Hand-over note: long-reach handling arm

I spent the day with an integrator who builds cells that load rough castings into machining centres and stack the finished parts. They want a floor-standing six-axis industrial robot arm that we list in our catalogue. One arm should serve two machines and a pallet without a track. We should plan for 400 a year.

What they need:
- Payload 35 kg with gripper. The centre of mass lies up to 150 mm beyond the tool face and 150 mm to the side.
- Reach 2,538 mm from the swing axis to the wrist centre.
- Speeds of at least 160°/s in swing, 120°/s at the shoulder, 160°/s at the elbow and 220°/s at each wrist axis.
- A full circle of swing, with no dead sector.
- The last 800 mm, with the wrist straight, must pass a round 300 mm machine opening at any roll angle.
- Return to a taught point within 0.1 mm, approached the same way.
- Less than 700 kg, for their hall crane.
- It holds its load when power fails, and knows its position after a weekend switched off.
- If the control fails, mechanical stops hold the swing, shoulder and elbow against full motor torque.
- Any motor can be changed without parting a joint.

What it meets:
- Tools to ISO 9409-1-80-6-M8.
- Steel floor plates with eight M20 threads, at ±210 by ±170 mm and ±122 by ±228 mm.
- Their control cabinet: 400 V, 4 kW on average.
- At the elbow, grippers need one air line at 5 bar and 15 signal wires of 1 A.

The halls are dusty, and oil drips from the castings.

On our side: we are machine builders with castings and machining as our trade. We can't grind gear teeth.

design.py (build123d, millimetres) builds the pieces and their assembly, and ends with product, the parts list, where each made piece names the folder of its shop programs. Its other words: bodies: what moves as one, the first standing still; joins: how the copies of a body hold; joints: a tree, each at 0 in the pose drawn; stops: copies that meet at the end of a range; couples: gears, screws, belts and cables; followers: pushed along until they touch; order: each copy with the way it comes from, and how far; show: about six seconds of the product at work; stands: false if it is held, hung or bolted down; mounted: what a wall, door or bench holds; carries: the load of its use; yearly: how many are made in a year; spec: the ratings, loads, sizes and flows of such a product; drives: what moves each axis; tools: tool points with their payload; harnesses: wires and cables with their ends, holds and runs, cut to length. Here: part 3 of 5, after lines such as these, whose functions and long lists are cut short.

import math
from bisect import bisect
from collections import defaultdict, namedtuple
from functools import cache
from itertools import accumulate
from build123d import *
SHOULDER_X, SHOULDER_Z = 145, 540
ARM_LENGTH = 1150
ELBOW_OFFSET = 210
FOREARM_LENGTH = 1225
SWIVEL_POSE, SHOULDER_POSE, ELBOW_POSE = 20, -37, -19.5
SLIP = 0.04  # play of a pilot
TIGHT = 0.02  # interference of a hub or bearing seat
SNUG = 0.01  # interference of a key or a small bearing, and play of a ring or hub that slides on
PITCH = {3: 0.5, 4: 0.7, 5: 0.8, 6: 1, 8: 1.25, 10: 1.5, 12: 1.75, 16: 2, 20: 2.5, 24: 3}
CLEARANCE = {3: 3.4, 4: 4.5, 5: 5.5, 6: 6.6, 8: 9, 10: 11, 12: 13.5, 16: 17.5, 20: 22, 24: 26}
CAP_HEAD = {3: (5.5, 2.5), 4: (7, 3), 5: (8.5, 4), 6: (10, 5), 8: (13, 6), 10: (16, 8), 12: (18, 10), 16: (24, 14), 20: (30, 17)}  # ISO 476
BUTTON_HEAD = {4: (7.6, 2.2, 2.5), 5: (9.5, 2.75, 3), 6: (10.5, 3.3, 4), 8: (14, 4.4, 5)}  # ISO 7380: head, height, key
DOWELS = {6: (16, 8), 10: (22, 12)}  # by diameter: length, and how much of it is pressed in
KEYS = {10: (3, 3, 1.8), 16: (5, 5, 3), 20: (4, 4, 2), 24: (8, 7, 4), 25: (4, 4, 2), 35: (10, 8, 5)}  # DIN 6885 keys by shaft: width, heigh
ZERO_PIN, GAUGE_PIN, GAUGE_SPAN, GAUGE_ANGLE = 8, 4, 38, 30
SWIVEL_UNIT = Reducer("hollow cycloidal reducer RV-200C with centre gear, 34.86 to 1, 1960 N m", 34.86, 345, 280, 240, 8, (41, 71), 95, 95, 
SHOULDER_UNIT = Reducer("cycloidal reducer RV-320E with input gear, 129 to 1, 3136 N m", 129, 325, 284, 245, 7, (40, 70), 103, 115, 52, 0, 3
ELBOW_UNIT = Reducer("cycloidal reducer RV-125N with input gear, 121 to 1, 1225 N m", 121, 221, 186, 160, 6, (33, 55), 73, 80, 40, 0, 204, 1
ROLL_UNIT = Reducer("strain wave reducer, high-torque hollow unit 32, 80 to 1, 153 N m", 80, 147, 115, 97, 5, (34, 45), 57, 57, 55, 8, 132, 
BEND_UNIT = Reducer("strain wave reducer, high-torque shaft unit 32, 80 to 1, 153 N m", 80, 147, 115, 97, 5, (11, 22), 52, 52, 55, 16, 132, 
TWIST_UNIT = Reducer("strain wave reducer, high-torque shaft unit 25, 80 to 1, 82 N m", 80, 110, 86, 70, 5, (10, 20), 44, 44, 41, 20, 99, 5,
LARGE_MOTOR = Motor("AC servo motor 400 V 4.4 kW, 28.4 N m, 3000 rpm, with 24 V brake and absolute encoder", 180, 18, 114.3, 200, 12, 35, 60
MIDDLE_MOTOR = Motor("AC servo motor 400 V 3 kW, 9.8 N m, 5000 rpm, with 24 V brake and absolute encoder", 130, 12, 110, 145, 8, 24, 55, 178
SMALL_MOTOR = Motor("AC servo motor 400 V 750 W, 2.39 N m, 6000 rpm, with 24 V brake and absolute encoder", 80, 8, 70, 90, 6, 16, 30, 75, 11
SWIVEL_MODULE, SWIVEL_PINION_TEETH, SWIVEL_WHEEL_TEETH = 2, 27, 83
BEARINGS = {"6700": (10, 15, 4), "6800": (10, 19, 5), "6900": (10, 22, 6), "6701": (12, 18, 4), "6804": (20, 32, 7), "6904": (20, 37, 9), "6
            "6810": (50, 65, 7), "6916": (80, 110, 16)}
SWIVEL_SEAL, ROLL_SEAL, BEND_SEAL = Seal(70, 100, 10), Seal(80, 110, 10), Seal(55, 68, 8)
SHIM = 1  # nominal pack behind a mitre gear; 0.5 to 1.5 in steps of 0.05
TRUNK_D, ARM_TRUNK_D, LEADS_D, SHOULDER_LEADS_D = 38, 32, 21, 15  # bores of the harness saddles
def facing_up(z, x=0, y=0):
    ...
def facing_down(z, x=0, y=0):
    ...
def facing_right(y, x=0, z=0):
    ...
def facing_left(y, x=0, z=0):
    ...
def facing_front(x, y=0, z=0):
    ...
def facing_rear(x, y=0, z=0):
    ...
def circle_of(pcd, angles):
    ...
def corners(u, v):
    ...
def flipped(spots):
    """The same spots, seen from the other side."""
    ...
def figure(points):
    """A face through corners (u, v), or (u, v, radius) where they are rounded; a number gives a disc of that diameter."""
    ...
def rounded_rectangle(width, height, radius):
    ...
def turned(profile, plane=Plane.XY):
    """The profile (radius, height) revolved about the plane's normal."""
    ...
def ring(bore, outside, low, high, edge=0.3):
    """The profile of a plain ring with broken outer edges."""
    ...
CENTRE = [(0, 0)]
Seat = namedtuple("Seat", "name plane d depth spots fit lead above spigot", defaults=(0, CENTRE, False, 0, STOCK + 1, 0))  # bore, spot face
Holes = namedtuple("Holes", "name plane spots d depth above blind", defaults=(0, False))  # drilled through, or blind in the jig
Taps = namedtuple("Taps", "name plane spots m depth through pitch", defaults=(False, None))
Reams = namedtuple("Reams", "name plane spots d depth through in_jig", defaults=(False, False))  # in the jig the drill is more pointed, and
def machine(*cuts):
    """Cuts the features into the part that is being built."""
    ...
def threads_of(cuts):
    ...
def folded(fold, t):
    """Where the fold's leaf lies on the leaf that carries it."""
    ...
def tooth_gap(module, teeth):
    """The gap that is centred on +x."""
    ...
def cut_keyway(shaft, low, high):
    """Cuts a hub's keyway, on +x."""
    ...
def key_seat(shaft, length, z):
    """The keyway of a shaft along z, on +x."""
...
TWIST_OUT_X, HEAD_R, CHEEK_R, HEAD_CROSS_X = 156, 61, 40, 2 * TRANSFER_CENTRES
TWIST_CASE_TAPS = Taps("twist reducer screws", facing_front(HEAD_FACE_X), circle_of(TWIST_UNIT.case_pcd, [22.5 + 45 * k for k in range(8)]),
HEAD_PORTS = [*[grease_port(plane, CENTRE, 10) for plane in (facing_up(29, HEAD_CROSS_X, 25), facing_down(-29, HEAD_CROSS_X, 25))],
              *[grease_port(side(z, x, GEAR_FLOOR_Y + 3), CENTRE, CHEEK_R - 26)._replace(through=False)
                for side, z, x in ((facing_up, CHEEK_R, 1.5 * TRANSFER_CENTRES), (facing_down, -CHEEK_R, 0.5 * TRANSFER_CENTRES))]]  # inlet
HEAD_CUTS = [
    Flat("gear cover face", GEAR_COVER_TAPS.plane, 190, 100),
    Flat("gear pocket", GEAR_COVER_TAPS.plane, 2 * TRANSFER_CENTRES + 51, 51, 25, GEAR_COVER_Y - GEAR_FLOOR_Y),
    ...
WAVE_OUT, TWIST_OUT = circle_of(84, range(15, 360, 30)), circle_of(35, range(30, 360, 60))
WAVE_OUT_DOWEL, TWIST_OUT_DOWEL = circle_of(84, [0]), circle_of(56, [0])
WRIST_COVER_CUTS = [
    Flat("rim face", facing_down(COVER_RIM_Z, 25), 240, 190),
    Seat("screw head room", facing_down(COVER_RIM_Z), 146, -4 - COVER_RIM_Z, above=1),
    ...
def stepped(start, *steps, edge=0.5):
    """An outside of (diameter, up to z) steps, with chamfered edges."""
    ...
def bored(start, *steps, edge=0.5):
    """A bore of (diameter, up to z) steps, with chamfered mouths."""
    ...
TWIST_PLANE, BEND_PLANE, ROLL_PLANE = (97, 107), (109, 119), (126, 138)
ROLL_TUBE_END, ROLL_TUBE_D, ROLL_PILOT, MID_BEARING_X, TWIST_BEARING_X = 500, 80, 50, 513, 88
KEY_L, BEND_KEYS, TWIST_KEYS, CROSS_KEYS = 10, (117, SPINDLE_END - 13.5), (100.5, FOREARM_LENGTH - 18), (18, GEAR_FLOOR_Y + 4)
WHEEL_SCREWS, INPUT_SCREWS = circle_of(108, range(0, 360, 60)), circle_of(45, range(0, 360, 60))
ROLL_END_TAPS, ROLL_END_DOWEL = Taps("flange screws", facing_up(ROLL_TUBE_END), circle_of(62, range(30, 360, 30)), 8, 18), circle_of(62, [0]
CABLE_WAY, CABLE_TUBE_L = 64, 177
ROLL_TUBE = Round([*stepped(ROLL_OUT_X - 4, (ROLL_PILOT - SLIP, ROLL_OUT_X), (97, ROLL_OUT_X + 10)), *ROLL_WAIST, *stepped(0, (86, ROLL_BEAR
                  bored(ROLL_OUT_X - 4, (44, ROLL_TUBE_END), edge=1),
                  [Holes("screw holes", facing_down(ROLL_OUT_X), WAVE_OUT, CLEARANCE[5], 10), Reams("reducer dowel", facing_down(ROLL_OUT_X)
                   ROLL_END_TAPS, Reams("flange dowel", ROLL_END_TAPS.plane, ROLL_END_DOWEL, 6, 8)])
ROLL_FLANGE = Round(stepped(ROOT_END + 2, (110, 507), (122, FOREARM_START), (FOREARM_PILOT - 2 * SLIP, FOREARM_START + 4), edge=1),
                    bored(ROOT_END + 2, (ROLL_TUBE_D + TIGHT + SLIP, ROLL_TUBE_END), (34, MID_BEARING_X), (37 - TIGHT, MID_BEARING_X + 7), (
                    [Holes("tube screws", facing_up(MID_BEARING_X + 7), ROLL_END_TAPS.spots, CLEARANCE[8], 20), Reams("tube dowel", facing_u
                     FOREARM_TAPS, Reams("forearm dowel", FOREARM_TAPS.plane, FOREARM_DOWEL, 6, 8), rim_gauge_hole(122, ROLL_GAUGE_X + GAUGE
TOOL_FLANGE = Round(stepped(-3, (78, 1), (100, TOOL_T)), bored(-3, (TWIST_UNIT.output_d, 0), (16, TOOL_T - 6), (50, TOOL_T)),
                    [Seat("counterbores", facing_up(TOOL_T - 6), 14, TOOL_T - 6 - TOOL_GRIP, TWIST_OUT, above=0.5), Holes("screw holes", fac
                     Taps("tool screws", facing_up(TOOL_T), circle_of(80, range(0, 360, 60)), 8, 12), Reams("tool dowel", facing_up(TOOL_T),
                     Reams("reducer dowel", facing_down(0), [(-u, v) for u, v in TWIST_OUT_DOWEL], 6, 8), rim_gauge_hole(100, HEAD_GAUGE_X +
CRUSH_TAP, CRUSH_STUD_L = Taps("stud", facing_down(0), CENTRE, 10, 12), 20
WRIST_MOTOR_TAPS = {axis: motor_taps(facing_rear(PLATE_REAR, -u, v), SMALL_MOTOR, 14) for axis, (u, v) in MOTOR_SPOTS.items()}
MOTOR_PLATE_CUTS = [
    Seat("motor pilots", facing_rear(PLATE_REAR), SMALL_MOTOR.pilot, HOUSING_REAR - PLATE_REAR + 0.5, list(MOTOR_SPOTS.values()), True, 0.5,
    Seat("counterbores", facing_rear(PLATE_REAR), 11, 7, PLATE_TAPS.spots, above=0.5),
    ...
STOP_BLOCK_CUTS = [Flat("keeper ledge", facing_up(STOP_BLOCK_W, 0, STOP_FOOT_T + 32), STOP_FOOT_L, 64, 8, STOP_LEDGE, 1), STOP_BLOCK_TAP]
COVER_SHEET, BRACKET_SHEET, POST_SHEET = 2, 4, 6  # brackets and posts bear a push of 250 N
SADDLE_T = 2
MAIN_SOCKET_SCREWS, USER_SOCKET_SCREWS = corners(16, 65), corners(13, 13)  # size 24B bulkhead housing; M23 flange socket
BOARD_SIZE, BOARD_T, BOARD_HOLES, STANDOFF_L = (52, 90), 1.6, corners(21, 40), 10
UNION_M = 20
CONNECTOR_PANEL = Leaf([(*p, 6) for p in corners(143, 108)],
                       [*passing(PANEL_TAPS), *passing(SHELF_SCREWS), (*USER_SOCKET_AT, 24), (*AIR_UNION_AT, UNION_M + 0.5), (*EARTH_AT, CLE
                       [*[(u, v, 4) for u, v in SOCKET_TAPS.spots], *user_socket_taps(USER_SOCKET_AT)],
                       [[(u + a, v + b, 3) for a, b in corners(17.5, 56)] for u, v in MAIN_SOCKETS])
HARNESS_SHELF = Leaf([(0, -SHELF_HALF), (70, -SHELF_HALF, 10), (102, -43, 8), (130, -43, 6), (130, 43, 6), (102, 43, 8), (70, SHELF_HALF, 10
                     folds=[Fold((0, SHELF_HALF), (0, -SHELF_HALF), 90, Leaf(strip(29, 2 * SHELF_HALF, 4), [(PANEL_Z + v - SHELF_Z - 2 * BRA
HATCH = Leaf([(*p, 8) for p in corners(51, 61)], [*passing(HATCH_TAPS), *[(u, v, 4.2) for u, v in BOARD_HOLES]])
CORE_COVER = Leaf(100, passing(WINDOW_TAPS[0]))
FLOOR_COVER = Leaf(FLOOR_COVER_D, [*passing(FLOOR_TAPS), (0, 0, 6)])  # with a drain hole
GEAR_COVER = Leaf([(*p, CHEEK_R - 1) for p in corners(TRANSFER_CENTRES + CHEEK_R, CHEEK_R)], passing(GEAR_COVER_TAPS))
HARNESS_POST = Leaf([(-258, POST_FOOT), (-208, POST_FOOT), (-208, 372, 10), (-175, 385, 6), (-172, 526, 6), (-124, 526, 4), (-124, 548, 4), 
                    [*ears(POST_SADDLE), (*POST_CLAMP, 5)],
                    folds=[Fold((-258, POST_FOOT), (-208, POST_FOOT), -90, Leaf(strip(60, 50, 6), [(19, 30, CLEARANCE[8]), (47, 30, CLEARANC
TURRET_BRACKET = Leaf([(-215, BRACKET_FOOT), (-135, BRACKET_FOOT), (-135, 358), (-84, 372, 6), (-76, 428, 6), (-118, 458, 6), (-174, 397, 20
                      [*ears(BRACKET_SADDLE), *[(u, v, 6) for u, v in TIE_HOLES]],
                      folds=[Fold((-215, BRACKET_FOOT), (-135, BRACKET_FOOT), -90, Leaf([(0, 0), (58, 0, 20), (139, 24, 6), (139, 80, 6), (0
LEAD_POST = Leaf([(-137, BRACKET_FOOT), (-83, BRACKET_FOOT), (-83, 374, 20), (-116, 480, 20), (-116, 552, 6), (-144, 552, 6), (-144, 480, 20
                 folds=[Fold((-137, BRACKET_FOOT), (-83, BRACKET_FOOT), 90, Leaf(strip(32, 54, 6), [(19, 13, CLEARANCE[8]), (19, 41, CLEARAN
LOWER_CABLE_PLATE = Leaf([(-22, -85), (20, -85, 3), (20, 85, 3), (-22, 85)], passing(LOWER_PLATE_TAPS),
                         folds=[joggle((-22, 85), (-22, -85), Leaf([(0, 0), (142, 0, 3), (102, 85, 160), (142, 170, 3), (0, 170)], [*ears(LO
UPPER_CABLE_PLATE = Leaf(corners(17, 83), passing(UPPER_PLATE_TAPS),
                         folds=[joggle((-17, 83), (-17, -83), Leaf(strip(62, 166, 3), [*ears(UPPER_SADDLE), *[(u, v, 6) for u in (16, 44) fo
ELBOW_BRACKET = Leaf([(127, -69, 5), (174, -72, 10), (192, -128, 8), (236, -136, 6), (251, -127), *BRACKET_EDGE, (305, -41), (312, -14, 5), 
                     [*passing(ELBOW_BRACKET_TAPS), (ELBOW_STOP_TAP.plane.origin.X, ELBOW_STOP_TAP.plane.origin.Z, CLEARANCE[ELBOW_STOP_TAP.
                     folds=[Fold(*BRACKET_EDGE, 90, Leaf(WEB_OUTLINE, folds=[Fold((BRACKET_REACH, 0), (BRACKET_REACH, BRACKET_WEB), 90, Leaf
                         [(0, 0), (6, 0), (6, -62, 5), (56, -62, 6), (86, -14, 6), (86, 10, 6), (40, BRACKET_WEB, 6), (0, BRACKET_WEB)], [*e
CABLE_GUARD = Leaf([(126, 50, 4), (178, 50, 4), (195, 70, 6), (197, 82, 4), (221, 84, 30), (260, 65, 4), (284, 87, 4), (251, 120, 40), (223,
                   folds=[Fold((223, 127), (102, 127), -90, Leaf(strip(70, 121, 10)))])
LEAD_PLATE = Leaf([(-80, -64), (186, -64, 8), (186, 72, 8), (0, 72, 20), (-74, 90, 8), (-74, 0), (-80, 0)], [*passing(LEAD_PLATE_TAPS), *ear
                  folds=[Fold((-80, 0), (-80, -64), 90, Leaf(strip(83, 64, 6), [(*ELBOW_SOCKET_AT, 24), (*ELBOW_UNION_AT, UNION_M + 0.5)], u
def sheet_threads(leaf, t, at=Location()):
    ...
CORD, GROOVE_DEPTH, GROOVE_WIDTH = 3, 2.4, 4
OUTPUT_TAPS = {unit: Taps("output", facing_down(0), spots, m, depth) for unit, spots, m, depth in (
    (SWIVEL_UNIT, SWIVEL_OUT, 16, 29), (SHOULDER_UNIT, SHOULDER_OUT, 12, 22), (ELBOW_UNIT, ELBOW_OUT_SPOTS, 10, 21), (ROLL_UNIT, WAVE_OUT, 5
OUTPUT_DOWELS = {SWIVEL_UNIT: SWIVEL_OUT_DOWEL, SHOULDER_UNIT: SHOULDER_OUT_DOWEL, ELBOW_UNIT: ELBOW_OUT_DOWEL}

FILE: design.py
WAVE_DOWELS = {ROLL_UNIT: WAVE_OUT_DOWEL, BEND_UNIT: WAVE_OUT_DOWEL, TWIST_UNIT: TWIST_OUT_DOWEL}
FACE_RINGS = {SWIVEL_UNIT: 140, SHOULDER_UNIT: 128, ELBOW_UNIT: 70}  # bores of the O-rings between the grease ways and the output bolts
CASE_SCREWS = {SHOULDER_UNIT: SHOULDER_CASE_TAPS, ELBOW_UNIT: ELBOW_CASE_TAPS, ROLL_UNIT: ROLL_CASE_TAPS, BEND_UNIT: BEND_CASE_TAPS, TWIST_UNIT: TWIST_CASE_TAPS}
SWIVEL_CASE_TAPS = Taps("case", facing_up(SWIVEL_UNIT.flange[1]), SWIVEL_CASE, 12, 30, True)
CENTRE_GEAR_TAPS = Taps("wheel", facing_up(109), WHEEL_SCREWS, 6, 12, True)
ROLL_INPUT_TAPS = Taps("wheel", facing_up(ROLL_OUT_X - ROLL_PLANE[1]), INPUT_SCREWS, 4, 10)


def main_bearing_of(unit, play):
    """The band by which the unit's own main bearing holds the output in the case."""
    return turned(ring(unit.output_d - 2, unit.output_d + 8 + 2 * play, unit.start + 6 - play, unit.end - 8 + play))


def centre_gear_bearing(play):
    return turned(ring(SWIVEL_UNIT.bore - 2, SWIVEL_UNIT.bore + 14 + 2 * play, SWIVEL_UNIT.floor + 6 - play, SWIVEL_UNIT.floor + 19 + play))


def make_reducer_case(unit):
    with BuildPart() as case:
        add(turned(ring(unit.output_d + 0.06, unit.body_d - SLIP, unit.start, unit.end, 0.8)))
        add(turned(ring(unit.body_d - 2, unit.flange_d, *unit.flange, 0.5)))
        add(main_bearing_of(unit, 0.05), mode=Mode.SUBTRACT)
        machine(Holes("case", facing_up(unit.flange[1]), CASE_SCREWS[unit].spots, CLEARANCE[unit.case_m], unit.flange[1] - unit.flange[0]) if unit in CASE_SCREWS else SWIVEL_CASE_TAPS)
        if unit != ROLL_UNIT:  # that one has grease on both sides
            add(turned(ring(unit.body_d - 5, unit.body_d + 2, unit.flange[1] + 6, unit.flange[1] + 6 + GROOVE_WIDTH)), mode=Mode.SUBTRACT)
        if unit in OUTPUT_DOWELS:
            machine(Reams("dowel", facing_up(unit.flange[1]), circle_of(unit.case_pcd, [0]), 10, 12))
        if unit in ARM_ZEROS:
            machine(Reams("zero pin", facing_down(unit.flange[0]), [(-v, u) for u, v in ARM_ZEROS[unit]], ZERO_PIN, 12))
    return case.part


def make_reducer_output(unit):
    with BuildPart() as output:
        add(turned(ring(0, unit.output_d - SLIP, 0, unit.length, 0.8)))
        add(main_bearing_of(unit, 0))
        machine(Seat("input", facing_up(unit.length), unit.bore, unit.length - unit.floor), OUTPUT_TAPS[unit])
        if unit in OUTPUT_DOWELS:
            add(turned(ring(FACE_RINGS[unit], FACE_RINGS[unit] + 2 * GROOVE_WIDTH, -1, GROOVE_DEPTH, 0.1)), mode=Mode.SUBTRACT)
            machine(Reams("dowel", facing_down(0), OUTPUT_DOWELS[unit], 10, 12))
        else:
            machine(Reams("dowel", facing_down(0), WAVE_DOWELS[unit], 6, 9))
        if unit == SWIVEL_UNIT:
            ways = flipped(circle_of(SUMP_WAYS_PCD, range(DRAIN_ANGLE, 360, 120)))
            machine(Holes("hollow", facing_down(0), CENTRE, 76, unit.length), Holes("grease ways", facing_down(0), ways, 8, unit.length))
            add(centre_gear_bearing(0.05), mode=Mode.SUBTRACT)
        elif unit == ROLL_UNIT:
            machine(Seat("pilot", facing_down(0), ROLL_PILOT, unit.floor, lead=0.5))
        elif unit in OUTPUT_DOWELS:
            machine(Holes("grease ways", facing_down(0), HUB_PORTS[unit], 8, unit.length))
    return output.part


def add_key(shaft, length, z):
    """The key that a bought shaft comes with."""
    add(key_in(shaft, z) * make_key(shaft, length))


def make_centre_gear():
    with BuildPart() as gear:
        add(turned([(38, SWIVEL_UNIT.floor + 0.05), *stepped(SWIVEL_UNIT.floor + 0.05, (SWIVEL_UNIT.bore - 0.1, 97), (124, 109), (88 - SLIP, 115)), (38, 115)]))
        add(centre_gear_bearing(0))
        machine(CENTRE_GEAR_TAPS)
    return gear.part


def make_input_gear(unit, motor, end):
    with BuildPart() as gear:
        add(turned([*stepped(8, (unit.bore - 0.1, end)), *reversed(bored(8, (motor.shaft, motor.shaft_length), (CLEARANCE[motor.end_m], end)))]))
        cut_keyway(motor.shaft, 8, motor.shaft_length)
    return gear.part


def make_roll_wave_generator():
    with BuildPart() as generator:
        add(turned(ring(36, ROLL_UNIT.bore - 0.1, ROLL_UNIT.floor + 0.05, ROLL_INPUT_TAPS.plane.origin.Z)))
        machine(ROLL_INPUT_TAPS)
    return generator.part


WAVE_SHAFTS = {BEND_UNIT: (25, -BEND_OUT_Y - LARGE_HUB, 72), TWIST_UNIT: (10, TWIST_OUT_X - HEAD_CROSS_X - SMALL_HUB, 60)}  # diameter, back of the mitre gear, end


def make_wave_generator(unit):
    shaft, back, end = WAVE_SHAFTS[unit]
    with BuildPart() as generator:
        add(turned([(0, unit.floor + 0.05), *stepped(unit.floor + 0.05, (unit.bore - 0.1, unit.length), (shaft + 5, back - SHIM), (shaft, end)), (0, end)]))
        machine(key_seat(shaft, KEY_L, (back + end) / 2))
    return generator.part


# ================================================================ servo motors: stator, rotor, brake and encoder of one unit
def motor_section(motor):
    """A square whose corners are cut back for the flange screws."""
    half = motor.square / 2 - 1
    cut = (motor.pcd / 2 - CAP_HEAD[motor.m][0] / 2 - 1) * math.sqrt(2) - half
    return [(*p, 3) for p in [(half, -cut), (half, cut), (cut, half), (-cut, half), (-half, cut), (-half, -cut), (-cut, -half), (cut, -half)]]


def shaft_collar(motor):
    """Diameter of the shaft in its bearings, and how far that stands out of the flange."""
    return (motor.shaft + 6, 8) if motor.shaft > 20 else (motor.shaft + 4, 5)


def motor_sockets(motor):
    """Mouths of the power and the encoder socket."""
    if motor == SMALL_MOTOR:
        return [facing_down(-motor.encoder - 8, x) for x in (-16, 16)]
    return [facing_front(motor.square / 2 + 14, 0, -(motor.stator + motor.brake) / 2), facing_front(motor.encoder_d / 2 + 14, 0, -(motor.brake + motor.encoder) / 2)]


def add_socket(mouth, d):
    add(turned([(0, -17), (d / 2 + 2, -17), (d / 2 + 2, -6), (d / 2, -6), (d / 2, 0), (d / 2 - 1.5, 0), (d / 2 - 1.5, -1), (0, -1)], mouth))


def make_motor_stator(motor):
    collar, nose = shaft_collar(motor)
    with BuildPart() as stator:
        extrude(rounded_rectangle(motor.square, motor.square, motor.square / 10), motor.plate, dir=(0, 0, -1))
        extrude(figure(motor_section(motor)), motor.stator, dir=(0, 0, -1))
        chamfer(stator.edges().group_by(Axis.Z)[0], 1)
        add(turned(ring(0, motor.pilot - SLIP, -1, nose - 3.5 if nose > 5 else 3)))
        add(turned(ring(motor.pilot + 2, motor.pilot + 7.4, -1.5, 6, 0.1)), mode=Mode.SUBTRACT)
        add(turned(ring(0, 0.55 * motor.square + 1, 8 - motor.stator, -2 * motor.plate)), mode=Mode.SUBTRACT)
        machine(Holes("bearings", facing_up(nose), CENTRE, collar + 0.06, motor.stator + nose), Holes("screws", Plane.XY, circle_of(motor.pcd, range(45, 360, 90)), CLEARANCE[motor.m], motor.plate))
    return stator.part


def make_motor_rotor(motor):
    collar, nose = shaft_collar(motor)
    with BuildPart() as rotor:
        steps = [(collar, 8.05 - motor.stator), (0.55 * motor.square, -2 * motor.plate - 0.05), (collar, nose), (motor.shaft - SNUG, motor.shaft_length)]
        add(turned([(0, -motor.brake - 10), *stepped(-motor.brake - 10, *steps), (0, motor.shaft_length)]))
        add_key(motor.shaft, motor.shaft_length - nose - 6, (motor.shaft_length + nose) / 2)
        machine(shaft_end_tap(motor))
    return rotor.part


def shaft_end_tap(motor):
    return Taps("shaft end", facing_up(motor.shaft_length), CENTRE, motor.end_m, 2.5 * motor.end_m)


def make_motor_brake(motor):
    with BuildPart() as brake:
        extrude(Pos(0, 0, -motor.stator) * figure(motor_section(motor)), motor.brake - motor.stator, dir=(0, 0, -1))
        chamfer(brake.edges().filter_by(Axis.Z, reverse=True), 1)
        machine(Holes("hub", facing_up(-motor.stator), CENTRE, shaft_collar(motor)[0] + 0.2, motor.brake - motor.stator))
        if motor != SMALL_MOTOR:
            add_socket(motor_sockets(motor)[0], 40 if motor == LARGE_MOTOR else 23)
    return brake.part


def make_motor_encoder(motor):
    r = motor.encoder_d / 2
    with BuildPart() as encoder:
        add(turned([(0, -motor.encoder), (r - 1, -motor.encoder, 5), (r, -motor.brake), (0, -motor.brake)]))
        machine(Seat("disc", facing_up(-motor.brake), shaft_collar(motor)[0] + 0.2, 11))
        if motor == SMALL_MOTOR:
            with Locations((0, 0, 2 - (motor.encoder + motor.brake) / 2)), PolarLocations(r - 0.5, 16):
                Box(3, 3, motor.encoder - motor.brake - 8)
        for mouth in motor_sockets(motor)[motor != SMALL_MOTOR:]:
            add_socket(mouth, 12)
    return encoder.part


# ================================================================ standard parts
def cut_socket(top, across, depth):
    with BuildSketch(facing_up(top)) as hexagon:
        RegularPolygon(across / 2, 6, major_radius=False)
    extrude(hexagon.sketch, -depth, mode=Mode.SUBTRACT)


def shank(m, length):
    return [(0, -length), (m / 2 - 0.5, -length), (m / 2, 0.5 - length)]


def make_cap_screw(m, length):
    head, key = CAP_HEAD[m]
    with BuildPart() as screw:
        add(turned([*shank(m, length), (m / 2, 0), (head / 2, 0), (head / 2, 0.9 * m), (head / 2 - 0.1 * m, m), (0, m)]))
        cut_socket(m, key, 0.55 * m)
    return screw.part


ANCHOR_GRIP, ANCHOR_LENGTH = ANCHOR_Z + 3, 50  # the rest of its length is in the steel floor plate


def make_anchor_bolt():
    return make_cap_screw(20, ANCHOR_LENGTH)


def make_button_screw(m, length):
    head, high, key = BUTTON_HEAD[m]
    with BuildPart() as screw:
        add(turned([*shank(m, length), (m / 2, 0), (head / 2, 0), (head / 2, 0.2 * high), (0.36 * head, high, 0.6 * high), (0, high)]))
        cut_socket(high, key, 0.6 * high)
    return screw.part


def make_nut(m, across, high):
    with BuildPart() as nut:
        with BuildSketch():
            RegularPolygon(across / 2, 6, major_radius=False)
            Circle(m / 2, mode=Mode.SUBTRACT)
        extrude(amount=high)
    return nut.part


def make_lock_nut(m, across, high, overall):
    with BuildPart() as nut:
        add([make_nut(m, across, high), turned(ring(m, across - 0.5, 1, overall, 0.5))])
    return nut.part


def make_set_screw(m, length):
    """Also the screw plugs."""
    with BuildPart() as screw:
        add(turned([*shank(m, length), (m / 2, 0), (0, 0)]))
        cut_socket(0, m / 2, 0.4 * m)
    return screw.part


def make_ring(bore, outside, high):
    """Washers, pins, clinch studs, standoffs and drawn cups."""
    with BuildPart() as part:
        add(turned(ring(bore, outside, 0, high, 0.2 if bore else 0.6)))
    return part.part


def make_diamond_pin(d):
    """A round shank that is pressed in, and a head that touches its hole with two narrow lands, on y."""
    (length, sunk), lands = DOWELS[d], corners(d / 12, d / 2)
    with BuildPart() as pin:
        add(turned(ring(0, d - SLIP, 0, length, 0.6)))
        extrude(figure([(0.3 * d, 0), *lands[:2], (-0.3 * d, 0), *lands[2:]]), length, dir=(0, 0, 1), mode=Mode.INTERSECT)
        add(turned(ring(0, d + TIGHT, 0, sunk, 0.6)))
    return pin.part


@cache
def make_key(shaft, length):
    width, height, sunk = KEYS[shaft]
    with BuildPart() as key:
        with BuildSketch():
            SlotOverall(length, width)
        extrude(amount=height)
    return key.part


def make_inner_ring(size):
    bore, outside, width = BEARINGS[size]
    race = bore + 0.32 * (outside - bore)
    with BuildPart() as inner:
        add(turned(ring(bore, race, 0, width, 0.1)))
        add(turned(ring(race - 1.2, race + 2, 0.35 * width, 0.65 * width)), mode=Mode.SUBTRACT)
    return inner.part


def make_outer_ring(size):
    """With its balls and cage."""
    bore, outside, width = BEARINGS[size]
    race, lip = bore + 0.32 * (outside - bore), outside - 0.2 * (outside - bore)
    with BuildPart() as outer:
        add(turned(ring(lip, outside, 0, width)))
        add(turned(ring(race + 0.06, lip + 0.5, 0.3, width - 0.3, 0.1)))
        add(turned(ring(race - 1.14, race + 1, 0.35 * width + 0.03, 0.65 * width - 0.03, 0.1)))
    return outer.part


def make_o_ring(bore, cord):
    with BuildPart() as o_ring:
        Torus((bore + cord) / 2, cord / 2)
    return o_ring.part

def make_shaft_seal(size):
    """The open side faces the grease at +z; the section is that of a seal 15 high and 10 wide."""
    section = [(14, 0), (15, 1), (15, 9), (14, 10), (11, 10), (11, 2.8), (3, 2.8), (3.6, 8.8), (2.3, 9.5), (0, 7.2), (2, 2.8), (2.2, 0)]
    with BuildPart() as seal:
        add(turned([(size.shaft / 2 + r * (size.outside - size.shaft) / 30, z * size.width / 10) for r, z in section]))
    return seal.part


def make_sealing_cap():
    r = CAP_D / 2
    with BuildPart() as cap:
        add(turned([(0, 5), (r - 2.5, 5), (r - 2.5, 0), (r - 0.5, 0), (r, 0.5), (r, 7), (0, 7)]))
    return cap.part


def make_throat_bush():
    r = CABLE_WAY / 2
    with BuildPart() as bush:
        add(turned([(r - 0.5, -14), (r, -13), (r, 0), (r + 4, 0), (r + 4, 8, 0.8), (r - 1, 8, 4), (r - 1, -14)]))
    return bush.part


def make_circlip(inside, outside, thickness, off_centre, gap):
    """As it lies in its groove, the gap on +x; off_centre: of the inner and of the outer edge, so that it thins toward the gap."""
    with BuildPart() as clip:
        with BuildSketch():
            with Locations((off_centre[1], 0)):
                Circle(outside / 2)
            with Locations((off_centre[0], 0)):
                Circle(inside / 2, mode=Mode.SUBTRACT)
            Rectangle(outside, gap, align=(Align.MIN, Align.CENTER), mode=Mode.SUBTRACT)
        extrude(amount=thickness)
    return clip.part


STOP_PIN_D, STOP_PIN_H, STOP_STUD = 50, 55, 36


def make_stop_pin():
    with BuildPart() as pin:
        add(turned([*shank(24, STOP_STUD), (12, 0), (STOP_PIN_D / 2, 0), (STOP_PIN_D / 2, STOP_PIN_H, 5), (0, STOP_PIN_H)]))
        cut_socket(STOP_PIN_H, 19, 13)
    return pin.part


def make_eye_bolt():
    """DIN 580 M20."""
    with BuildPart() as bolt:
        add(turned([*shank(20, 30), (10, 0), (20, 0), (20, 7), (13, 14), (0, 14)]))
        with Locations(Pos(0, 0, 38) * Rot(90, 0, 0)):
            Torus(28, 8)
    return bolt.part


def make_main_socket():
    with BuildPart() as socket:
        extrude(rounded_rectangle(45, 140, 4), 4, dir=(0, 0, 1))
        extrude(rounded_rectangle(43, 120, 4), 28, dir=(0, 0, 1))
        extrude(Pos(0, 0, 14) * rounded_rectangle(35, 112, 2), 14, dir=(0, 0, 1), mode=Mode.SUBTRACT)
        extrude(rounded_rectangle(34, 111, 3), 16, dir=(0, 0, -1))
        extrude(Pos(0, 51) * rounded_rectangle(32, 6, 1), 24, dir=(0, 0, -1))  # earth bar
        machine(Holes("screws", facing_up(4), MAIN_SOCKET_SCREWS, CLEARANCE[4], 4))
        with Locations(*[Pos(0, y, 18) * Rot(0, 90, 0) for y in (-38, 38)]):
            Cylinder(3, 55)  # pegs for the hood's levers
    return socket.part


def make_user_socket():
    with BuildPart() as socket:
        extrude(rounded_rectangle(34, 34, 3), 3, dir=(0, 0, 1))
        add(turned([(0, -18), (11.5, -18), (11.5, 20), (10, 20), (10, 8), (0, 8)]))
        machine(Holes("screws", facing_up(3), USER_SOCKET_SCREWS, CLEARANCE[3], 3))
    return socket.part


AIR_PORT = {"male": False, "d": 16.662, "pitch": 1.337, "from": [0, 0, 16], "to": [0, 0, 5]}  # ISO 7-1 Rc 3/8


def make_air_union():
    with BuildPart() as union:
        with BuildSketch():
            RegularPolygon(12, 6, major_radius=False)
        extrude(amount=16)
        add(turned(ring(0, UNION_M, -20, 1)))
        machine(Holes("passage", facing_up(16), CENTRE, 6, 36), Seat("Rc 3/8 port", facing_up(16), AIR_PORT["d"], 11))
    return union.part


EARTH_COLLAR, EARTH_POST = 3, 12


def make_earth_stud():
    with BuildPart() as stud:
        with BuildSketch():
            RegularPolygon(6.5, 6, major_radius=False)
        extrude(amount=EARTH_COLLAR)
        add(turned(ring(0, 6, -EARTH_POST, EARTH_POST, 0.5)))
    return stud.part


SADDLE_W = 22


def make_saddle(d):
    """A two-hole saddle; the bundle runs along x."""
    r, reach = d / 2, d / 2 + SADDLE_EAR + 7
    with BuildPart() as saddle:
        with BuildSketch(Plane.YZ):
            with Locations((0, r)):
                Circle(r + SADDLE_T)
            Rectangle(d + 2 * SADDLE_T, r, align=(Align.CENTER, Align.MIN))
            Rectangle(2 * reach, SADDLE_T, align=(Align.CENTER, Align.MIN))
            with Locations((0, r)):
                Circle(r, mode=Mode.SUBTRACT)
            Rectangle(d, d, mode=Mode.SUBTRACT)
        extrude(amount=SADDLE_W / 2, both=True)
        machine(Holes("screws", facing_up(SADDLE_T), [(0, r + SADDLE_EAR), (0, -r - SADDLE_EAR)], CLEARANCE[5], SADDLE_T))
    return saddle.part


LOOP_REACH = ARM_TRUNK_D / 2 + 16


def make_loop_clamp():
    """A one-hole band clamp; the screw is the origin, and the bundle runs along y."""
    r = ARM_TRUNK_D / 2
    with BuildPart() as clamp:
        with BuildSketch(Plane.XZ):
            with Locations((-LOOP_REACH, 0)):
                Rectangle(LOOP_REACH + 8, SADDLE_T, align=Align.MIN)
            with Locations((-LOOP_REACH, r + SADDLE_T)):
                Circle(r + SADDLE_T)
                Circle(r, mode=Mode.SUBTRACT)
        extrude(amount=7.5, both=True)
        machine(Holes("screw", facing_up(SADDLE_T), CENTRE, CLEARANCE[5], SADDLE_T))
    return clamp.part


# ================================================================ the parts list
BLUE, BLACK, STEEL = "#1566d0 paint", "#26292b paint", "bright steel"
GEAR_STEEL, COVER_STEEL, BRACKET_STEEL = "alloy steel 42CrMo4", "steel DC01", "mild steel S235"
PIECES = {}


def made(name, material, finish, threads=()):
    PIECES[name] = {"folder": name.lower().replace(" ", "_"), "material": material, "finish": finish, **({"threads": threads} if threads else {})}


def bought(name, what, material, finish, grams, threads=(), **more):
    PIECES[name] = {"bought": what, "material": material, "finish": finish, "grams": grams, **({"threads": threads} if threads else {}), **more}


def stud(d, pitch, length):
    return [{"male": True, "d": d, "pitch": pitch, "from": [0, 0, 0], "to": [0, 0, -length]}]


made("Base", "cast iron", BLUE, threads_of(BASE_CUTS))
made("Turret", "ductile iron", BLUE, threads_of(TURRET_CUTS))
made("Lower arm", "ductile iron", BLUE, threads_of(ARM_CUTS))
for name, cuts in (("Elbow housing", HOUSING_CUTS), ("Forearm", FOREARM_CUTS + WRIST_PORTS), ("Wrist head", HEAD_CUTS + HEAD_PORTS), ("Wrist cover", WRIST_COVER_CUTS)):
    made(name, "aluminium A356", BLUE, threads_of(cuts))
for name, cuts in (("Motor plate", MOTOR_PLATE_CUTS), ("Roll flange", ROLL_FLANGE.cuts)):
    made(name, "aluminium 6061-T6", BLUE, threads_of(cuts))
# The spur gears are hobbed last, from bar that comes hardened and tempered to 30 HRC, so no quench moves their teeth; their flanks see 410 MPa at most at rated torque and bear 700.
for name in ("Swivel wheel", "Swivel pinion", "Roll pinion", "Bend pinion", "Twist pinion", "Roll wheel", "Bend wheel", "Twist wheel", "Transfer gear", "Idler gear"):
    made(name, GEAR_STEEL, STEEL)
made("Zero block", "steel C45", "#1a2f86 paint")
made("Stop block", "alloy steel 42CrMo4", "blackened steel", threads_of(STOP_BLOCK_CUTS))
for name in ("Stop keeper", "Swivel dog"):
    made(name, "alloy steel 42CrMo4", "blackened steel")
made("Crush pin", "aluminium 1050-H14", "aluminium", threads_of([CRUSH_TAP]))
made("Cable tube", "steel C45", "blackened steel")
made("Roll tube", "alloy steel 42CrMo4", STEEL, threads_of(ROLL_TUBE.cuts))
for name in ("Bend tube", "Bend coupling", "Bend spindle", "Bend setting ring", "Twist shaft", "Twist coupling", "Twist spindle", "Twist setting ring", "Cross shaft", "Seal sleeve"):
    made(name, "alloy steel 42CrMo4", STEEL)
made("Tool flange", "steel C45", BLUE, threads_of(TOOL_FLANGE.cuts))
made("Battery board", "FR4", "green plastic")
for name in ("Panel gasket", "Hatch gasket", "Harness cuff"):
    made(name, "rubber NBR", "black rubber")
made("Glide mat", "PET", "white plastic")
made("Swivel boot", "rubber NBR", "#767c79 plastic")
for name, leaf, t, finish in (
        ("Connector panel", CONNECTOR_PANEL, BRACKET_SHEET, BLUE), ("Harness shelf", HARNESS_SHELF, BRACKET_SHEET, "zinc steel"), ("Hatch", HATCH, COVER_SHEET, "zinc steel"),
        ("Core cover", CORE_COVER, COVER_SHEET, BLUE), ("Gear cover", GEAR_COVER, COVER_SHEET, BLUE), ("Harness post", HARNESS_POST, POST_SHEET, BLACK),
        ("Turret bracket", TURRET_BRACKET, POST_SHEET, BLACK), ("Lead post", LEAD_POST, POST_SHEET, BLACK), ("Lower cable plate", LOWER_CABLE_PLATE, BRACKET_SHEET, BLACK),
        ("Upper cable plate", UPPER_CABLE_PLATE, BRACKET_SHEET, BLACK), ("Elbow bracket", ELBOW_BRACKET, BRACKET_SHEET, BLACK), ("Cable guard", CABLE_GUARD, BRACKET_SHEET, BLACK),
        ("Lead plate", LEAD_PLATE, BRACKET_SHEET, BLACK), ("Floor cover", FLOOR_COVER, COVER_SHEET, "zinc steel")):
    made(name, COVER_STEEL if t == COVER_SHEET else BRACKET_STEEL, finish, sheet_threads(leaf, t))

UNITS = {"Swivel": SWIVEL_UNIT, "Shoulder": SHOULDER_UNIT, "Elbow": ELBOW_UNIT, "Roll": ROLL_UNIT, "Bend": BEND_UNIT, "Twist": TWIST_UNIT}
INPUT_TAPS = {SWIVEL_UNIT: [CENTRE_GEAR_TAPS], ROLL_UNIT: [ROLL_INPUT_TAPS]}
for axis, unit in UNITS.items():
    bought(f"{axis} reducer case", unit.name, "alloy steel", BLUE, 1000 * unit.kg[0], threads_of([SWIVEL_CASE_TAPS] * (unit == SWIVEL_UNIT)))
    bought(f"{axis} reducer output", unit.name, "alloy steel", "grey steel", 1000 * unit.kg[1], threads_of([OUTPUT_TAPS[unit]]))
    bought(f"{axis} reducer input", unit.name, "alloy steel", STEEL, 1000 * unit.kg[2], threads_of(INPUT_TAPS.get(unit, [])))
MOTORS = {LARGE_MOTOR: "Large motor", MIDDLE_MOTOR: "Middle motor", SMALL_MOTOR: "Small motor"}
for motor, name in MOTORS.items():
    bought(f"{name} stator", motor.name, "steel", BLACK, 1000 * motor.kg[0])
    bought(f"{name} rotor", motor.name, "steel", STEEL, 1000 * motor.kg[1], threads_of([shaft_end_tap(motor)]))
    bought(f"{name} brake", motor.name, "steel", BLACK, 1000 * motor.kg[2])
    bought(f"{name} encoder", motor.name, "aluminium", BLACK, 1000 * motor.kg[3])
for size, (bore, outside, width) in BEARINGS.items():
    what = f"sealed deep groove ball bearing {size}, {bore} x {outside} x {width}"
    grams = round(0.0042 * (outside ** 2 - bore ** 2) * width)
    bought(f"Bearing {size} inner ring", what, "bearing steel", STEEL, 0.35 * grams)
    bought(f"Bearing {size} outer ring", what, "bearing steel", STEEL, 0.65 * grams)
HUB_SCREW = Taps("set screw", facing_left(10, 0, SMALL_HUB - 3.4), CENTRE, 4, 5.5, True)
MITRES = {"Small mitre gear": (1.5, 20, 6, 10, 20, SMALL_HUB, HUB_SCREW), "Large mitre gear": (2, 30, 10, 25, 38, LARGE_HUB)}  # module, teeth, face, bore, hub, mounting distance
bought("Small mitre gear", "mitre gear, module 1.5, 20 teeth, carburised and lapped, bore 10 P7 with keyway and set screw hole", "case-hardening steel 16MnCr5", STEEL, 32, threads_of([HUB_SCREW]))
bought("Large mitre gear", "mitre gear, module 2, 30 teeth, carburised and lapped, bore 25 P7 with keyway 4 wide", "case-hardening steel 16MnCr5", STEEL, 190)
bought("Needle bearing", "drawn cup needle bearing HK1010, 10 x 14 x 10", "bearing steel", STEEL, 4)
for name, size, grams in (("Shaft seal", SWIVEL_SEAL, 60), ("Roll seal", ROLL_SEAL, 70), ("Bend seal", BEND_SEAL, 16)):
    bought(name, "rotary shaft seal {} x {} x {}, type A, nbr".format(*size), "rubber", "black rubber", grams)
bought("Shim pack 10", f"shim rings DIN 988 10 x 16, pack of {SHIM} mm", "steel", STEEL, 1)
bought("Shim pack 25", f"shim rings DIN 988 25 x 35, pack of {SHIM} mm", "steel", STEEL, 3.7)
bought("Throat bush", f"push-in throat bush with rounded lip, for conduit of {CABLE_WAY} bore", "PA6", "black plastic", 12)
bought("Sealing cap", f"rubber-covered end cap seal {CAP_D} x 7, nbr", "rubber", "black rubber", 17)
bought("Circlip", "bore circlip DIN 472 37 x 1.5, groove 39 x 1.6", "spring steel", "blackened steel", 4, flexible=True)
bought("Shaft circlip", "shaft circlip DIN 471 25 x 1.2, groove 23.9 x 1.3", "spring steel", "blackened steel", 1.8, flexible=True)
bought("Snap ring", "flat-wire bore circlip SB 19 x 1, groove 19.6", "spring steel", "blackened steel", 0.7, flexible=True)
bought("Thrust washer", "thrust washer 10 x 18 x 1.5, bronze with PTFE lining", "bronze", "bronze", 2)
bought("Key 3x10", "parallel key DIN6885 A 3 x 3 x 10, steel C45", "steel C45", STEEL, 0.7)
bought("Key 4x10", "parallel key DIN6885 A 4 x 4 x 10, steel C45", "steel C45", STEEL, 1.2)
bought("Large end washer", "washer DIN 440 M8, 9 x 28 x 3", "steel", "zinc steel", 13)
bought("Small end washer", "large washer 5.3 x 20 x 2", "steel", "zinc steel", 4.5)
bought("Grease plug", "taper screw plug DIN906 M10x1, steel, hexagon socket 5", "mild steel S235", "blackened steel", 3.9, stud(10, 1, 8))
bought("Drain plug", "taper screw plug DIN906 M14x1.5, steel, hexagon socket 7", "mild steel S235", "blackened steel", 9, stud(14, 1.5, 10))
bought("Stop pin", "steel stopper pin 50 x 55 with urethane sleeve and stud M24", "steel", "black rubber", 680, stud(24, PITCH[24], STOP_STUD))
bought("Stop pad", f"polyurethane bumper disc {STOP_PAD_D} x {STOP_PAD_T}, 90 Shore A", "rubber", "black rubber", 2.2)
bought("Spring pin", "slotted spring pin ISO 8752 3 x 14", "spring steel", "blackened steel", 0.5)
PIECES["Anchor bolt"] = {"bought": f"ISO4762 M20x{ANCHOR_LENGTH}", "finish": "blackened steel"}
bought("Loop clamp", f"one-hole cable loop clamp {ARM_TRUNK_D}, zinc-plated steel", "steel", "zinc steel", 35)
bought("Eye bolt", "lifting eye bolt DIN 580 M20", "steel", BLUE, 450, stud(20, PITCH[20], 30))
bought("Main socket", "heavy-duty bulkhead socket, size 24B, with its gasket, six crimp modules for 400 V (3 pins of 40 A, or 8 of 16 A) and a 9-way earth bar", "aluminium", "grey paint", 380)
bought("User socket", "M23 flange socket, 17 pins, with its gasket", "brass", "nickel", 60)
bought("Air union", "bulkhead union Rc 3/8 to push-in 8, M20x1", "brass", "nickel", 80, [*stud(UNION_M, 1, 20), AIR_PORT])
bought("Earth stud", "earth stud M6 with collar", "brass", "nickel", 8, [*stud(6, PITCH[6], EARTH_POST), {"male": True, "d": 6, "pitch": PITCH[6], "from": [0, 0, EARTH_COLLAR], "to": [0, 0, EARTH_POST]}])
bought("Lock washer", "serrated lock washer DIN 6798 A 6.4", "spring steel", "zinc steel", 0.3)
bought("Union nut", "panel nut M20x1", "brass", "nickel", 6, [{"male": False, "d": UNION_M, "pitch": 1, "from": [0, 0, 0], "to": [0, 0, 4]}])
for name, what in (("Anchor washer", "ISO7089 M20"), ("Nut M6", "ISO4032 M6"), ("Lock nut M5", "ISO7040 M5"), ("Lock nut M6", "ISO7040 M6"), ("Set screw", "ISO4026 M4x5"),
                   ("Crush pin stud", f"ISO4026 M10x{CRUSH_STUD_L}"),
                   ("Stud M5x14", "STUD M5x14"), ("Stud M5x16", "STUD M5x16"), ("Standoff", f"STANDOFF M3x{STANDOFF_L}"), ("Dowel 10x22", "ISO2338 10x22"), ("Dowel 6x16", "ISO2338 6x16")):
    PIECES[name] = {"bought": what}
for d, grams in ((6, 2.6), (10, 10)):
    bought(f"Diamond pin {d}x{DOWELS[d][0]}", f"hardened and ground dowel pin {d} p6 x {DOWELS[d][0]} with a diamond head", "bearing steel", STEEL, grams)
bought("Idler pin", "hardened dowel pin ISO 8734 10 x 20", "bearing steel", STEEL, 12)


def make_mitre_gear(module, teeth, face, bore, hub, back, *cuts):
    """The apex is the origin and the hub lies up z; a tooth points along +x."""
    pitch_r, seat, lean = module * teeth / 2, (bore - TIGHT) / 2, math.sqrt(0.5)
    toe = 1 - face * lean / pitch_r
    tip, root, heel = ((pitch_r + k * module * lean, pitch_r - k * module * lean) for k in (1, -1.25, -2))
    with BuildPart() as gear:
        add(turned([(seat, toe * heel[1]), (toe * heel[0], toe * heel[1]), (toe * tip[0], toe * tip[1]), tip, heel, (hub / 2, heel[1]), (hub / 2, back), (seat + 0.5, back), (seat, back - 0.5)]))
        back_cone = Plane((0, 0, 2 * pitch_r), x_dir=(lean, 0, -lean), z_dir=(lean, 0, lean))
        outline = (back_cone.location * tooth_gap(module, teeth / lean)).outer_wire()
        gap = Solid.make_loft([outline.transform_geometry(Matrix([[k, 0, 0, 0], [0, k, 0, 0], [0, 0, k, 0]])) for k in (toe - 0.05, 1.05)], ruled=True)
        add([Rot(0, 0, (k + 0.5) * 360 / teeth) * gap for k in range(teeth)], mode=Mode.SUBTRACT)
        cut_keyway(bore, 0, back)
        machine(*cuts)
    return gear.part


# ================================================================ where each copy goes, in the order of assembly
GROUND = Location()
BASE = Pos(0, 0, ANCHOR_LENGTH - ANCHOR_GRIP)  # the top of the floor plate
SWIVEL = BASE * Pos(0, 0, SWIVEL_Z)
TURRET = BASE * Rot(0, 0, SWIVEL_POSE)
SHOULDER = TURRET * Pos(SHOULDER_X, 0, SHOULDER_Z) * Rot(0, SHOULDER_POSE, 0)
ARM = SHOULDER * Plane((0, 0, 0), x_dir=(0, 0, 1), z_dir=(0, -1, 0)).location
ELBOW = SHOULDER * Pos(0, 0, ARM_LENGTH) * Rot(0, -ELBOW_POSE, 0)
FORE = ELBOW * Pos(0, 0, ELBOW_OFFSET)
WRIST = FORE * Pos(FOREARM_LENGTH, 0, 0)
OVER = Rot(180, 0, 0)
PLACES, BODIES, JOINS, ORDER, HOLDS = defaultdict(list), defaultdict(list), [], [], {}
PAINTED_OVER = [f"Cap screw M{size}" for size in ("12x90", "12x35", "10x80", "10x35", "10x30", "5x16", "5x20")]
SCREW_STANDARD = {"Cap": "ISO4762", "Button": "ISO7380"}


def point(at, *p):
    return (at * Pos(*p)).position


def way(at, *direction):
    return point(at, *direction) - at.position


def copy(piece, body, at):
    PLACES[piece].append(at)
    BODIES[body].append(name := f"{piece}-{len(PLACES[piece])}")
    return name


def put(steps, names, at, *moves):
    """One step; the moves lead outward from the place, in the frame `at`."""
    moves = [way(at, *move) for move in moves]
    steps.append({"put": names, **({"path": moves} if len(moves) > 1 else {"from": moves[0].normalized(), "travel": moves[0].length} if moves else {})})


def fit(steps, piece, body, at, travel=0, pressed=None):
    """A copy that comes in along its own z."""
    name = copy(piece, body, at)
    put(steps, [name], at, *[(0, 0, travel)] * bool(travel))
    if pressed:
        JOINS.append([name, pressed, "press"])
    return name


def fit_group(steps, name, group, at, *moves):
    steps.append({"group": name, "steps": group})
    put(steps, [f"@{name}"], at, *moves)


def spots_of(frame, feature, lift=0):
    return [frame * feature.plane.location * Pos(u, v, lift) for u, v in feature.spots]


def fit_many(steps, piece, body, places, travel, *further):
    names = [copy(piece, body, at) for at in places]
    put(steps, names, places[0], (0, 0, travel), *further)
    return names


def bolt(steps, body, frame, taps, grip, length, kind="Cap", aside=None):
    """Screws into these threads, through `grip` of other pieces; all go in with thread locker."""
    piece = f"{kind} screw M{taps.m}x{length}"
    PIECES[piece] = {"bought": f"{SCREW_STANDARD[kind]} M{taps.m}x{length}", "finish": BLUE if piece in PAINTED_OVER else "zinc steel" if kind == "Button" or taps in WRIST_MOTOR_TAPS.values() else "blackened steel"}
    return fit_many(steps, piece, body, spots_of(frame, taps, grip), length + 3, *[aside] * bool(aside))


def dowel(steps, body, frame, plane, spots, host, d=10, pilot=True):
    """A pilot, or else the first dowel, centres the joint; a diamond pin sets its angle, and gives room along the line between them."""
    (length, sunk), centre = DOWELS[d], (0, 0) if pilot else spots[0]
    for u, v in spots:
        kind, angle = "Dowel" if (u, v) == centre else "Diamond pin", math.degrees(math.atan2(v - centre[1], u - centre[0]))
        fit(steps, f"{kind} {d}x{length}", body, frame * plane.location * Pos(u, v, -sunk) * Rot(0, 0, angle), sunk + 5, host)


def plug(steps, body, frame, ports):
    for at in (at for port in ports for at in spots_of(frame, port)):
        fit(steps, "Grease plug", body, at, 12)


def o_ring(steps, body, at, bore, cord, travel):
    piece = f"O ring {bore:g}x{cord}"
    PIECES[piece] = {"bought": f"ORING {bore:g}x{cord}"}
    return fit(steps, piece, body, at, travel)


def bearing(steps, size, at, travel, housing, shaft):
    """housing, shaft: the body and the copy that each ring is pressed to; a ring with no copy floats along its seat."""
    rings = [copy(f"Bearing {size} {side} ring", body, at) for side, (body, _) in (("outer", housing), ("inner", shaft))]
    put(steps, rings, at, (0, 0, travel))
    JOINS.extend([name, host, "press"] for name, (_, host) in zip(rings, (housing, shaft)) if host)  # rings in aluminium are bonded as well


def key(steps, body, at, shaft, z, host, *moves):
    name = copy(f"Key {KEYS[shaft][0]}x{KEY_L}", body, at * key_in(shaft, z))
    put(steps, [name], at, *(moves or [(8, 0, 0)]))
    JOINS.append([name, host, "press"])


def small_mitre(steps, body, at, shaft, *screw_way):
    fit(steps, "Small mitre gear", body, at, -20, shaft)
    put(steps, [copy("Set screw", body, hub := at * HUB_SCREW.plane.location)], hub, (0, 0, 8), *screw_way)


def shim_and_key(steps, body, at, shaft, z, key_z, host, travel):
    """What goes on a shaft before its mitre gear."""
    fit(steps, f"Shim pack {shaft}", body, at * Pos(0, 0, z), travel)
    key(steps, body, at, shaft, key_z, host)


def wave_shaft(steps, axis, at):
    shaft, back, end = WAVE_SHAFTS[UNITS[axis]]
    shim_and_key(steps, f"{axis.lower()} input", at, shaft, back - SHIM, (back + end) / 2, f"{axis} reducer input-1", 25)


def crush_pin(steps, body, at):
    fit(steps, "Crush pin stud", body, at * Pos(0, 0, CRUSH_STUD_L / 2), 15)
    pin = fit(steps, "Crush pin", body, at, 15)
    JOINS.append([fit(steps, "Stop pad", body, at * Pos(0, 0, CRUSH_L), 10), pin, "glue"])


def earth_nut(steps, body, seat):
    fit(steps, "Lock washer", body, seat, EARTH_POST)
    fit(steps, "Nut M6", body, seat * Pos(0, 0, 0.7), EARTH_POST)


def reducer(axis, case, output, source=None):
    """The steps that make a reducer ready; case, output, source: the body and place of its parts."""
    unit, steps = UNITS[axis], []
    put(steps, [copy(f"{axis} reducer {part}", *where) for part, where in (("case", case), ("output", output), ("input", source)) if where], GROUND)
    if unit != ROLL_UNIT:
        o_ring(steps, case[0], case[1] * Pos(0, 0, unit.flange[1] + 6 + GROOVE_WIDTH / 2), unit.body_d - 5, CORD, 50)
    if unit in FACE_RINGS:
        o_ring(steps, output[0], output[1] * Pos(0, 0, GROOVE_DEPTH - CORD / 2), FACE_RINGS[unit], CORD, -10)
    return steps


def servo(motor, body, rotor_body, at, turn=0):
    """The steps that make a motor ready."""
    steps, name = [], MOTORS[motor]
    put(steps, [*(copy(f"{name} {part}", body, at) for part in ("stator", "brake", "encoder")), copy(f"{name} rotor", rotor_body, at * Rot(0, 0, turn))], GROUND)
    o_ring(steps, body, at * Pos(0, 0, -0.5), motor.pilot + 2, 2, 70)
    return steps


def meshed(wheel_turn, wheel_teeth, bearing_angle, teeth):
    """The turn at which a gear meshes with a wheel from whose centre it lies at that bearing."""
    return bearing_angle + 180 + 180 / teeth + (bearing_angle - wheel_turn) * wheel_teeth / teeth


BENCH = {}  # the steps that make each bracket ready


def bracket(steps, piece, body, at, *move):
    fit(BENCH.setdefault(piece, []), piece, body, at)
    fit_group(steps, piece.lower(), BENCH[piece], at, move)


def clamp(steps, piece, body, at, spots, travel, sheet, t):
    """A cable clamp, on clinch studs in a bracket or screwed to a casting."""
    name = fit(steps, piece, body, at, travel)
    if sheet:
        studs = fit_many(BENCH[sheet], f"Stud M5x{t + 10}", body, [at * Pos(u, v, -t) for u, v in spots], -20)
        JOINS.extend([stud, f"{sheet}-1", "press"] for stud in studs)
        fit_many(steps, "Lock nut M5", body, [at * Pos(u, v, SADDLE_T) for u, v in spots], 12)
    else:
        bolt(steps, body, at, Taps("clamp", Plane.XY, spots, 5, 10), SADDLE_T, 10, "Button")
    return name


def saddle(steps, hold, body, leaf_at, seat, sheet=None, t=0, under=False, liner=None):
    """A harness saddle on top of a leaf, or under it; liner: the rubber between it and the harness."""
    at = leaf_at * Pos(seat.u, seat.v, 0 if under else t) * Rot(0, 0, seat.heading) * (OVER if under else GROUND)
    if seat.cuff:
        liner = fit(steps, "Harness cuff", body, at * Pos(0, 0, seat.d / 2), seat.d)
    bought(piece := f"Saddle {seat.d}", f"two-hole cable saddle clamp {seat.d}, zinc-plated steel", "steel", "zinc steel", 1.3 * seat.d)
    name = clamp(steps, piece, body, at, [(0, s * (seat.d / 2 + SADDLE_EAR)) for s in (1, -1)], seat.d, sheet, t)
    if liner:
        JOINS.append([liner, name, "clamp"])
    HOLDS[hold] = {"by": liner or name, "at": point(at, 0, 0, seat.d / 2), "along": way(at, 1, 0, 0)}


def on_leaf(at, leaf, t, *path):
    """The place of a leaf further out, by the numbers of the folds that lead to it."""
    for k in path:
        at, leaf = at * folded(leaf.folds[k], t), leaf.folds[k].leaf
    return at


def user_outlets(steps, body, face, socket_at, union_at):
    """The user's socket and air union, on a sheet whose outer face is z = 0."""
    fit(steps, "User socket", body, face * Pos(*socket_at), 30)
    bolt(steps, body, face * Pos(*socket_at), Taps("socket", Plane.XY, USER_SOCKET_SCREWS, 3, BRACKET_SHEET), 3, 8)
    fit(steps, "Air union", body, face * Pos(*union_at), 30)
    fit(steps, "Union nut", body, face * Pos(*union_at, -BRACKET_SHEET) * OVER, 25)


# ---- base and swivel
fit(ORDER, "Base", "base", BASE)
dowel(ORDER, "base", BASE, facing_up(SWIVEL_Z), SWIVEL_OUT_DOWEL, "Base-1")
fit(ORDER, "Drain plug", "base", BASE * SWIVEL_DRAIN.plane.location, 15)
BASE_EARTH_AT, ARM_EARTH_AT, ON_TERMINAL = BASE * BASE_EARTH_TAP.plane.location, ARM * ARM_EARTH_TAP.plane.location, Pos(0, 0, EARTH_COLLAR + 0.8)
fit(ORDER, "Earth stud", "base", BASE_EARTH_AT, 75)  # on bare iron, without thread locker
STOP_BLOCK_AT = BASE * facing_rear(SLOT_X + STOP_BLOCK_W / 2, 0, SLOT_FLOOR).location
fit(group := [], "Stop block", "stop block", STOP_BLOCK_AT)
for side, y in ((facing_right, -STOP_BLOCK_L / 2), (facing_left, STOP_BLOCK_L / 2)):
    crush_pin(group, "stop block", BASE * side(y, -DOG_R, CRUSH_Z).location)
fit_group(ORDER, "stop block", group, GROUND, (0, 0, 80))
fit(ORDER, "Stop keeper", "base", BASE * KEEPER_TAPS.plane.location * Rot(0, 0, 90), 65)
bolt(ORDER, "base", BASE, KEEPER_TAPS, KEEPER_T, 45)
centre_gear = TURRET * Pos(0, 0, SWIVEL_Z) * Rot(0, 0, SWIVEL_MOTOR_ANGLE)
fit_group(ORDER, "swivel reducer", reducer("Swivel", ("turret", TURRET * Pos(0, 0, SWIVEL_Z)), ("base", SWIVEL), ("swivel input", centre_gear)), GROUND, (0, 0, 100))

bolt(ORDER, "base", SWIVEL, OUTPUT_TAPS[SWIVEL_UNIT], SWIVEL_Z - DECK_UNDER, 55)
fit(group := [], "Cable tube", "base", BASE * Pos(0, 0, DECK_UNDER))
o_ring(group, "base", BASE * Pos(0, 0, DECK_UNDER + 15.35), 71, 2, 170)
fit_group(ORDER, "cable tube", group, GROUND, (0, 0, -180))
bolt(ORDER, "base", BASE, TUBE_TAPS, 8, 18)
fit(ORDER, "Throat bush", "base", BASE * TUBE_TAPS.plane.offset(8).location, 180, "Cable tube-1")
fit(group := [], "Floor cover", "base", BASE * FLOOR_TAPS.plane.location)
JOINS.append([fit(group, "Glide mat", "base", BASE * FLOOR_TAPS.plane.location * OVER, 10), "Floor cover-1", "glue"])
fit_group(ORDER, "floor cover", group, GROUND, (0, 0, -15))
bolt(ORDER, "base", BASE, FLOOR_TAPS, COVER_SHEET, 10, "Button")
fit_many(ORDER, "Anchor washer", "base", [BASE * Pos(x, y, ANCHOR_Z) for x, y in ANCHORS], 330)
ANCHOR_BOLTS = fit_many(ORDER, "Anchor bolt", "base", [BASE * Pos(x, y, ANCHOR_GRIP) for x, y in ANCHORS], 385)
fit(ORDER, "Swivel wheel", "swivel input", centre_gear * CENTRE_GEAR_TAPS.plane.location, 60)
bolt(ORDER, "swivel input", centre_gear, CENTRE_GEAR_TAPS, 9, 18)
fit(group := [], "Turret", "turret", TURRET)
fit(group, "Shaft seal", "turret", TURRET * facing_down(ROOF_Z + 10).location, 80, "Turret-1")
dowel(group, "turret", TURRET, facing_down(TURRET_Z), SWIVEL_CASE_DOWEL, "Turret-1")
fit(group, "Eye bolt", "turret", TURRET * EYE_TAP.plane.location, 35)
fit(group, "Swivel dog", "turret", TURRET * facing_down(TURRET_Z, DOG_R).location, 50, "Turret-1")
fit_group(ORDER, "turret", group, GROUND, (0, 0, 120))
put(ORDER, [copy("Throat bush", "base", BASE * Pos(0, 0, DECK_UNDER + CABLE_TUBE_L))], TURRET, (0, 0, 30), (15, 20, 0), (0, 0, 400))
JOINS.append(["Throat bush-2", "Cable tube-1", "press"])
bolt(ORDER, "turret", TURRET * Pos(0, 0, SWIVEL_Z), SWIVEL_CASE_TAPS, LEDGE_Z - TURRET_Z, 90)
plug(ORDER, "turret", TURRET, TURRET_PORTS)
MOTOR_AT = {"swivel": TURRET * SWIVEL_MOTOR_SEAT.location * OVER, "shoulder": TURRET * SHOULDER_MOTOR_SEAT.location * OVER * Rot(0, 0, 180),
            "elbow": FORE * ELBOW_MOTOR_SEAT.location * OVER * Rot(0, 0, 90), **{axis: FORE * facing_front(PLATE_REAR, -u, v).location for axis, (u, v) in MOTOR_SPOTS.items()}}
turn = meshed(0, SWIVEL_WHEEL_TEETH, 0, SWIVEL_PINION_TEETH)
rotor = MOTOR_AT["swivel"] * Rot(0, 0, turn)
group = servo(MIDDLE_MOTOR, "turret", "swivel rotor", MOTOR_AT["swivel"], turn)
fit(pinion := [], "Swivel pinion", "swivel rotor", rotor)
bearing(pinion, "6909", rotor * Pos(0, 0, 83), -95, ("turret", None), ("swivel rotor", "Swivel pinion-1"))
fit_group(group, "swivel pinion", pinion, rotor, (0, 0, 60))
fit(group, "Large end washer", "swivel rotor", rotor * Pos(0, 0, 56), 90)
bolt(group, "swivel rotor", rotor, shaft_end_tap(MIDDLE_MOTOR), 4, 20)
fit_group(ORDER, "swivel motor", group, GROUND, (0, 0, 150))
bolt(ORDER, "turret", TURRET, SWIVEL_MOTOR_TAPS, MIDDLE_MOTOR.plate, 25)

# ---- shoulder and lower arm
INPUT_GEAR_END = {"shoulder": 104, "elbow": 99}
dowel(ORDER, "turret", TURRET, SHOULDER_SEAT, SHOULDER_CASE_DOWEL, "Turret-1")
carrier = ARM * facing_down(-SHOULDER_OUT_Y).location
fit_group(ORDER, "shoulder reducer", reducer("Shoulder", ("turret", TURRET * facing_left(SHOULDER_OUT_Y, SHOULDER_X, SHOULDER_Z).location), ("arm", carrier)), TURRET, (0, -200, 0))
bolt(ORDER, "turret", TURRET, SHOULDER_CASE_TAPS, 30, 50)
fit(group := [], "Lower arm", "arm", ARM)
dowel(group, "arm", ARM, facing_down(-SHOULDER_OUT_Y), SHOULDER_OUT_DOWEL, "Lower arm-1")
dowel(group, "arm", ARM, facing_down(ELBOW_OUT, ARM_LENGTH), ELBOW_OUT_DOWEL, "Lower arm-1")
for taps in WINDOW_TAPS:
    fit(group, "Core cover", "arm", ARM * taps.plane.location, 25)
    bolt(group, "arm", ARM, taps, COVER_SHEET, 10, "Button")
plug(group, "arm", ARM, ARM_PORTS)
fit(group, "Stop pin", "arm", ARM * ARM_STOP_TAP.plane.location, 40)
fit(group, "Earth stud", "arm", ARM_EARTH_AT, 15)
fit_group(ORDER, "lower arm", group, ARM, (0, 0, 100))
bolt(ORDER, "arm", carrier, OUTPUT_TAPS[SHOULDER_UNIT], SHOULDER_GRIP, 35)


def coaxial_motor(axis, motor, body, frame, taps, length):
    at, rotor_body = MOTOR_AT[axis], f"{axis} rotor"
    steps = servo(motor, body, rotor_body, at)
    fit(steps, f"{axis.title()} reducer input", rotor_body, at, 70)
    bolt(steps, rotor_body, at, shaft_end_tap(motor), INPUT_GEAR_END[axis] - motor.shaft_length, 60)
    fit_group(ORDER, f"{axis} motor", steps, at, (0, 0, -130))
    bolt(ORDER, body, frame, taps, motor.plate, length)


coaxial_motor("shoulder", LARGE_MOTOR, "turret", TURRET, SHOULDER_MOTOR_TAPS, 30)

# ---- elbow
carrier = ARM * facing_down(ELBOW_OUT, ARM_LENGTH).location
fit(group := [], "Elbow housing", "elbow", FORE)
dowel(group, "elbow", FORE, ELBOW_SEAT, ELBOW_CASE_DOWEL, "Elbow housing-1")
dowel(group, "elbow", FORE, PLATE_TAPS.plane, PLATE_DOWELS, "Elbow housing-1", 6, pilot=False)
fit_group(group, "elbow reducer", reducer("Elbow", ("elbow", ELBOW * facing_left(-ELBOW_OUT).location), ("arm", carrier)), FORE, (0, -80, 0))
bolt(group, "elbow", FORE, ELBOW_CASE_TAPS, 22, 40)
plug(group, "elbow", FORE, [*HOUSING_PORTS, DRAIN_CUTS[0]])
fit_group(ORDER, "elbow housing", group, FORE, (0, 60, 0))
bolt(ORDER, "arm", carrier, OUTPUT_TAPS[ELBOW_UNIT], ELBOW_GRIP, 35)
coaxial_motor("elbow", MIDDLE_MOTOR, "elbow", FORE, ELBOW_MOTOR_TAPS, 25)

# ---- roll
ALONG = FORE * facing_front(0).location
unit_at = FORE * facing_rear(ROLL_OUT_X).location
group = reducer("Roll", ("elbow", unit_at), ("forearm", unit_at), ("roll input", unit_at))
fit(tube := [], "Roll tube", "forearm", ALONG)
dowel(tube, "forearm", unit_at, Plane.XY, WAVE_OUT_DOWEL, "Roll tube-1", 6)
dowel(tube, "forearm", ALONG, ROLL_END_TAPS.plane, ROLL_END_DOWEL, "Roll tube-1", 6)
fit_group(group, "roll tube", tube, FORE, (20, 0, 0))
for u, v in WAVE_OUT:
    bolt(group, "forearm", unit_at, OUTPUT_TAPS[ROLL_UNIT]._replace(spots=[(u, v)]), 10, 20, aside=(u, v, 0))
fit(group, "Roll wheel", "roll input", ALONG * Pos(0, 0, ROLL_PLANE[0]), -20)
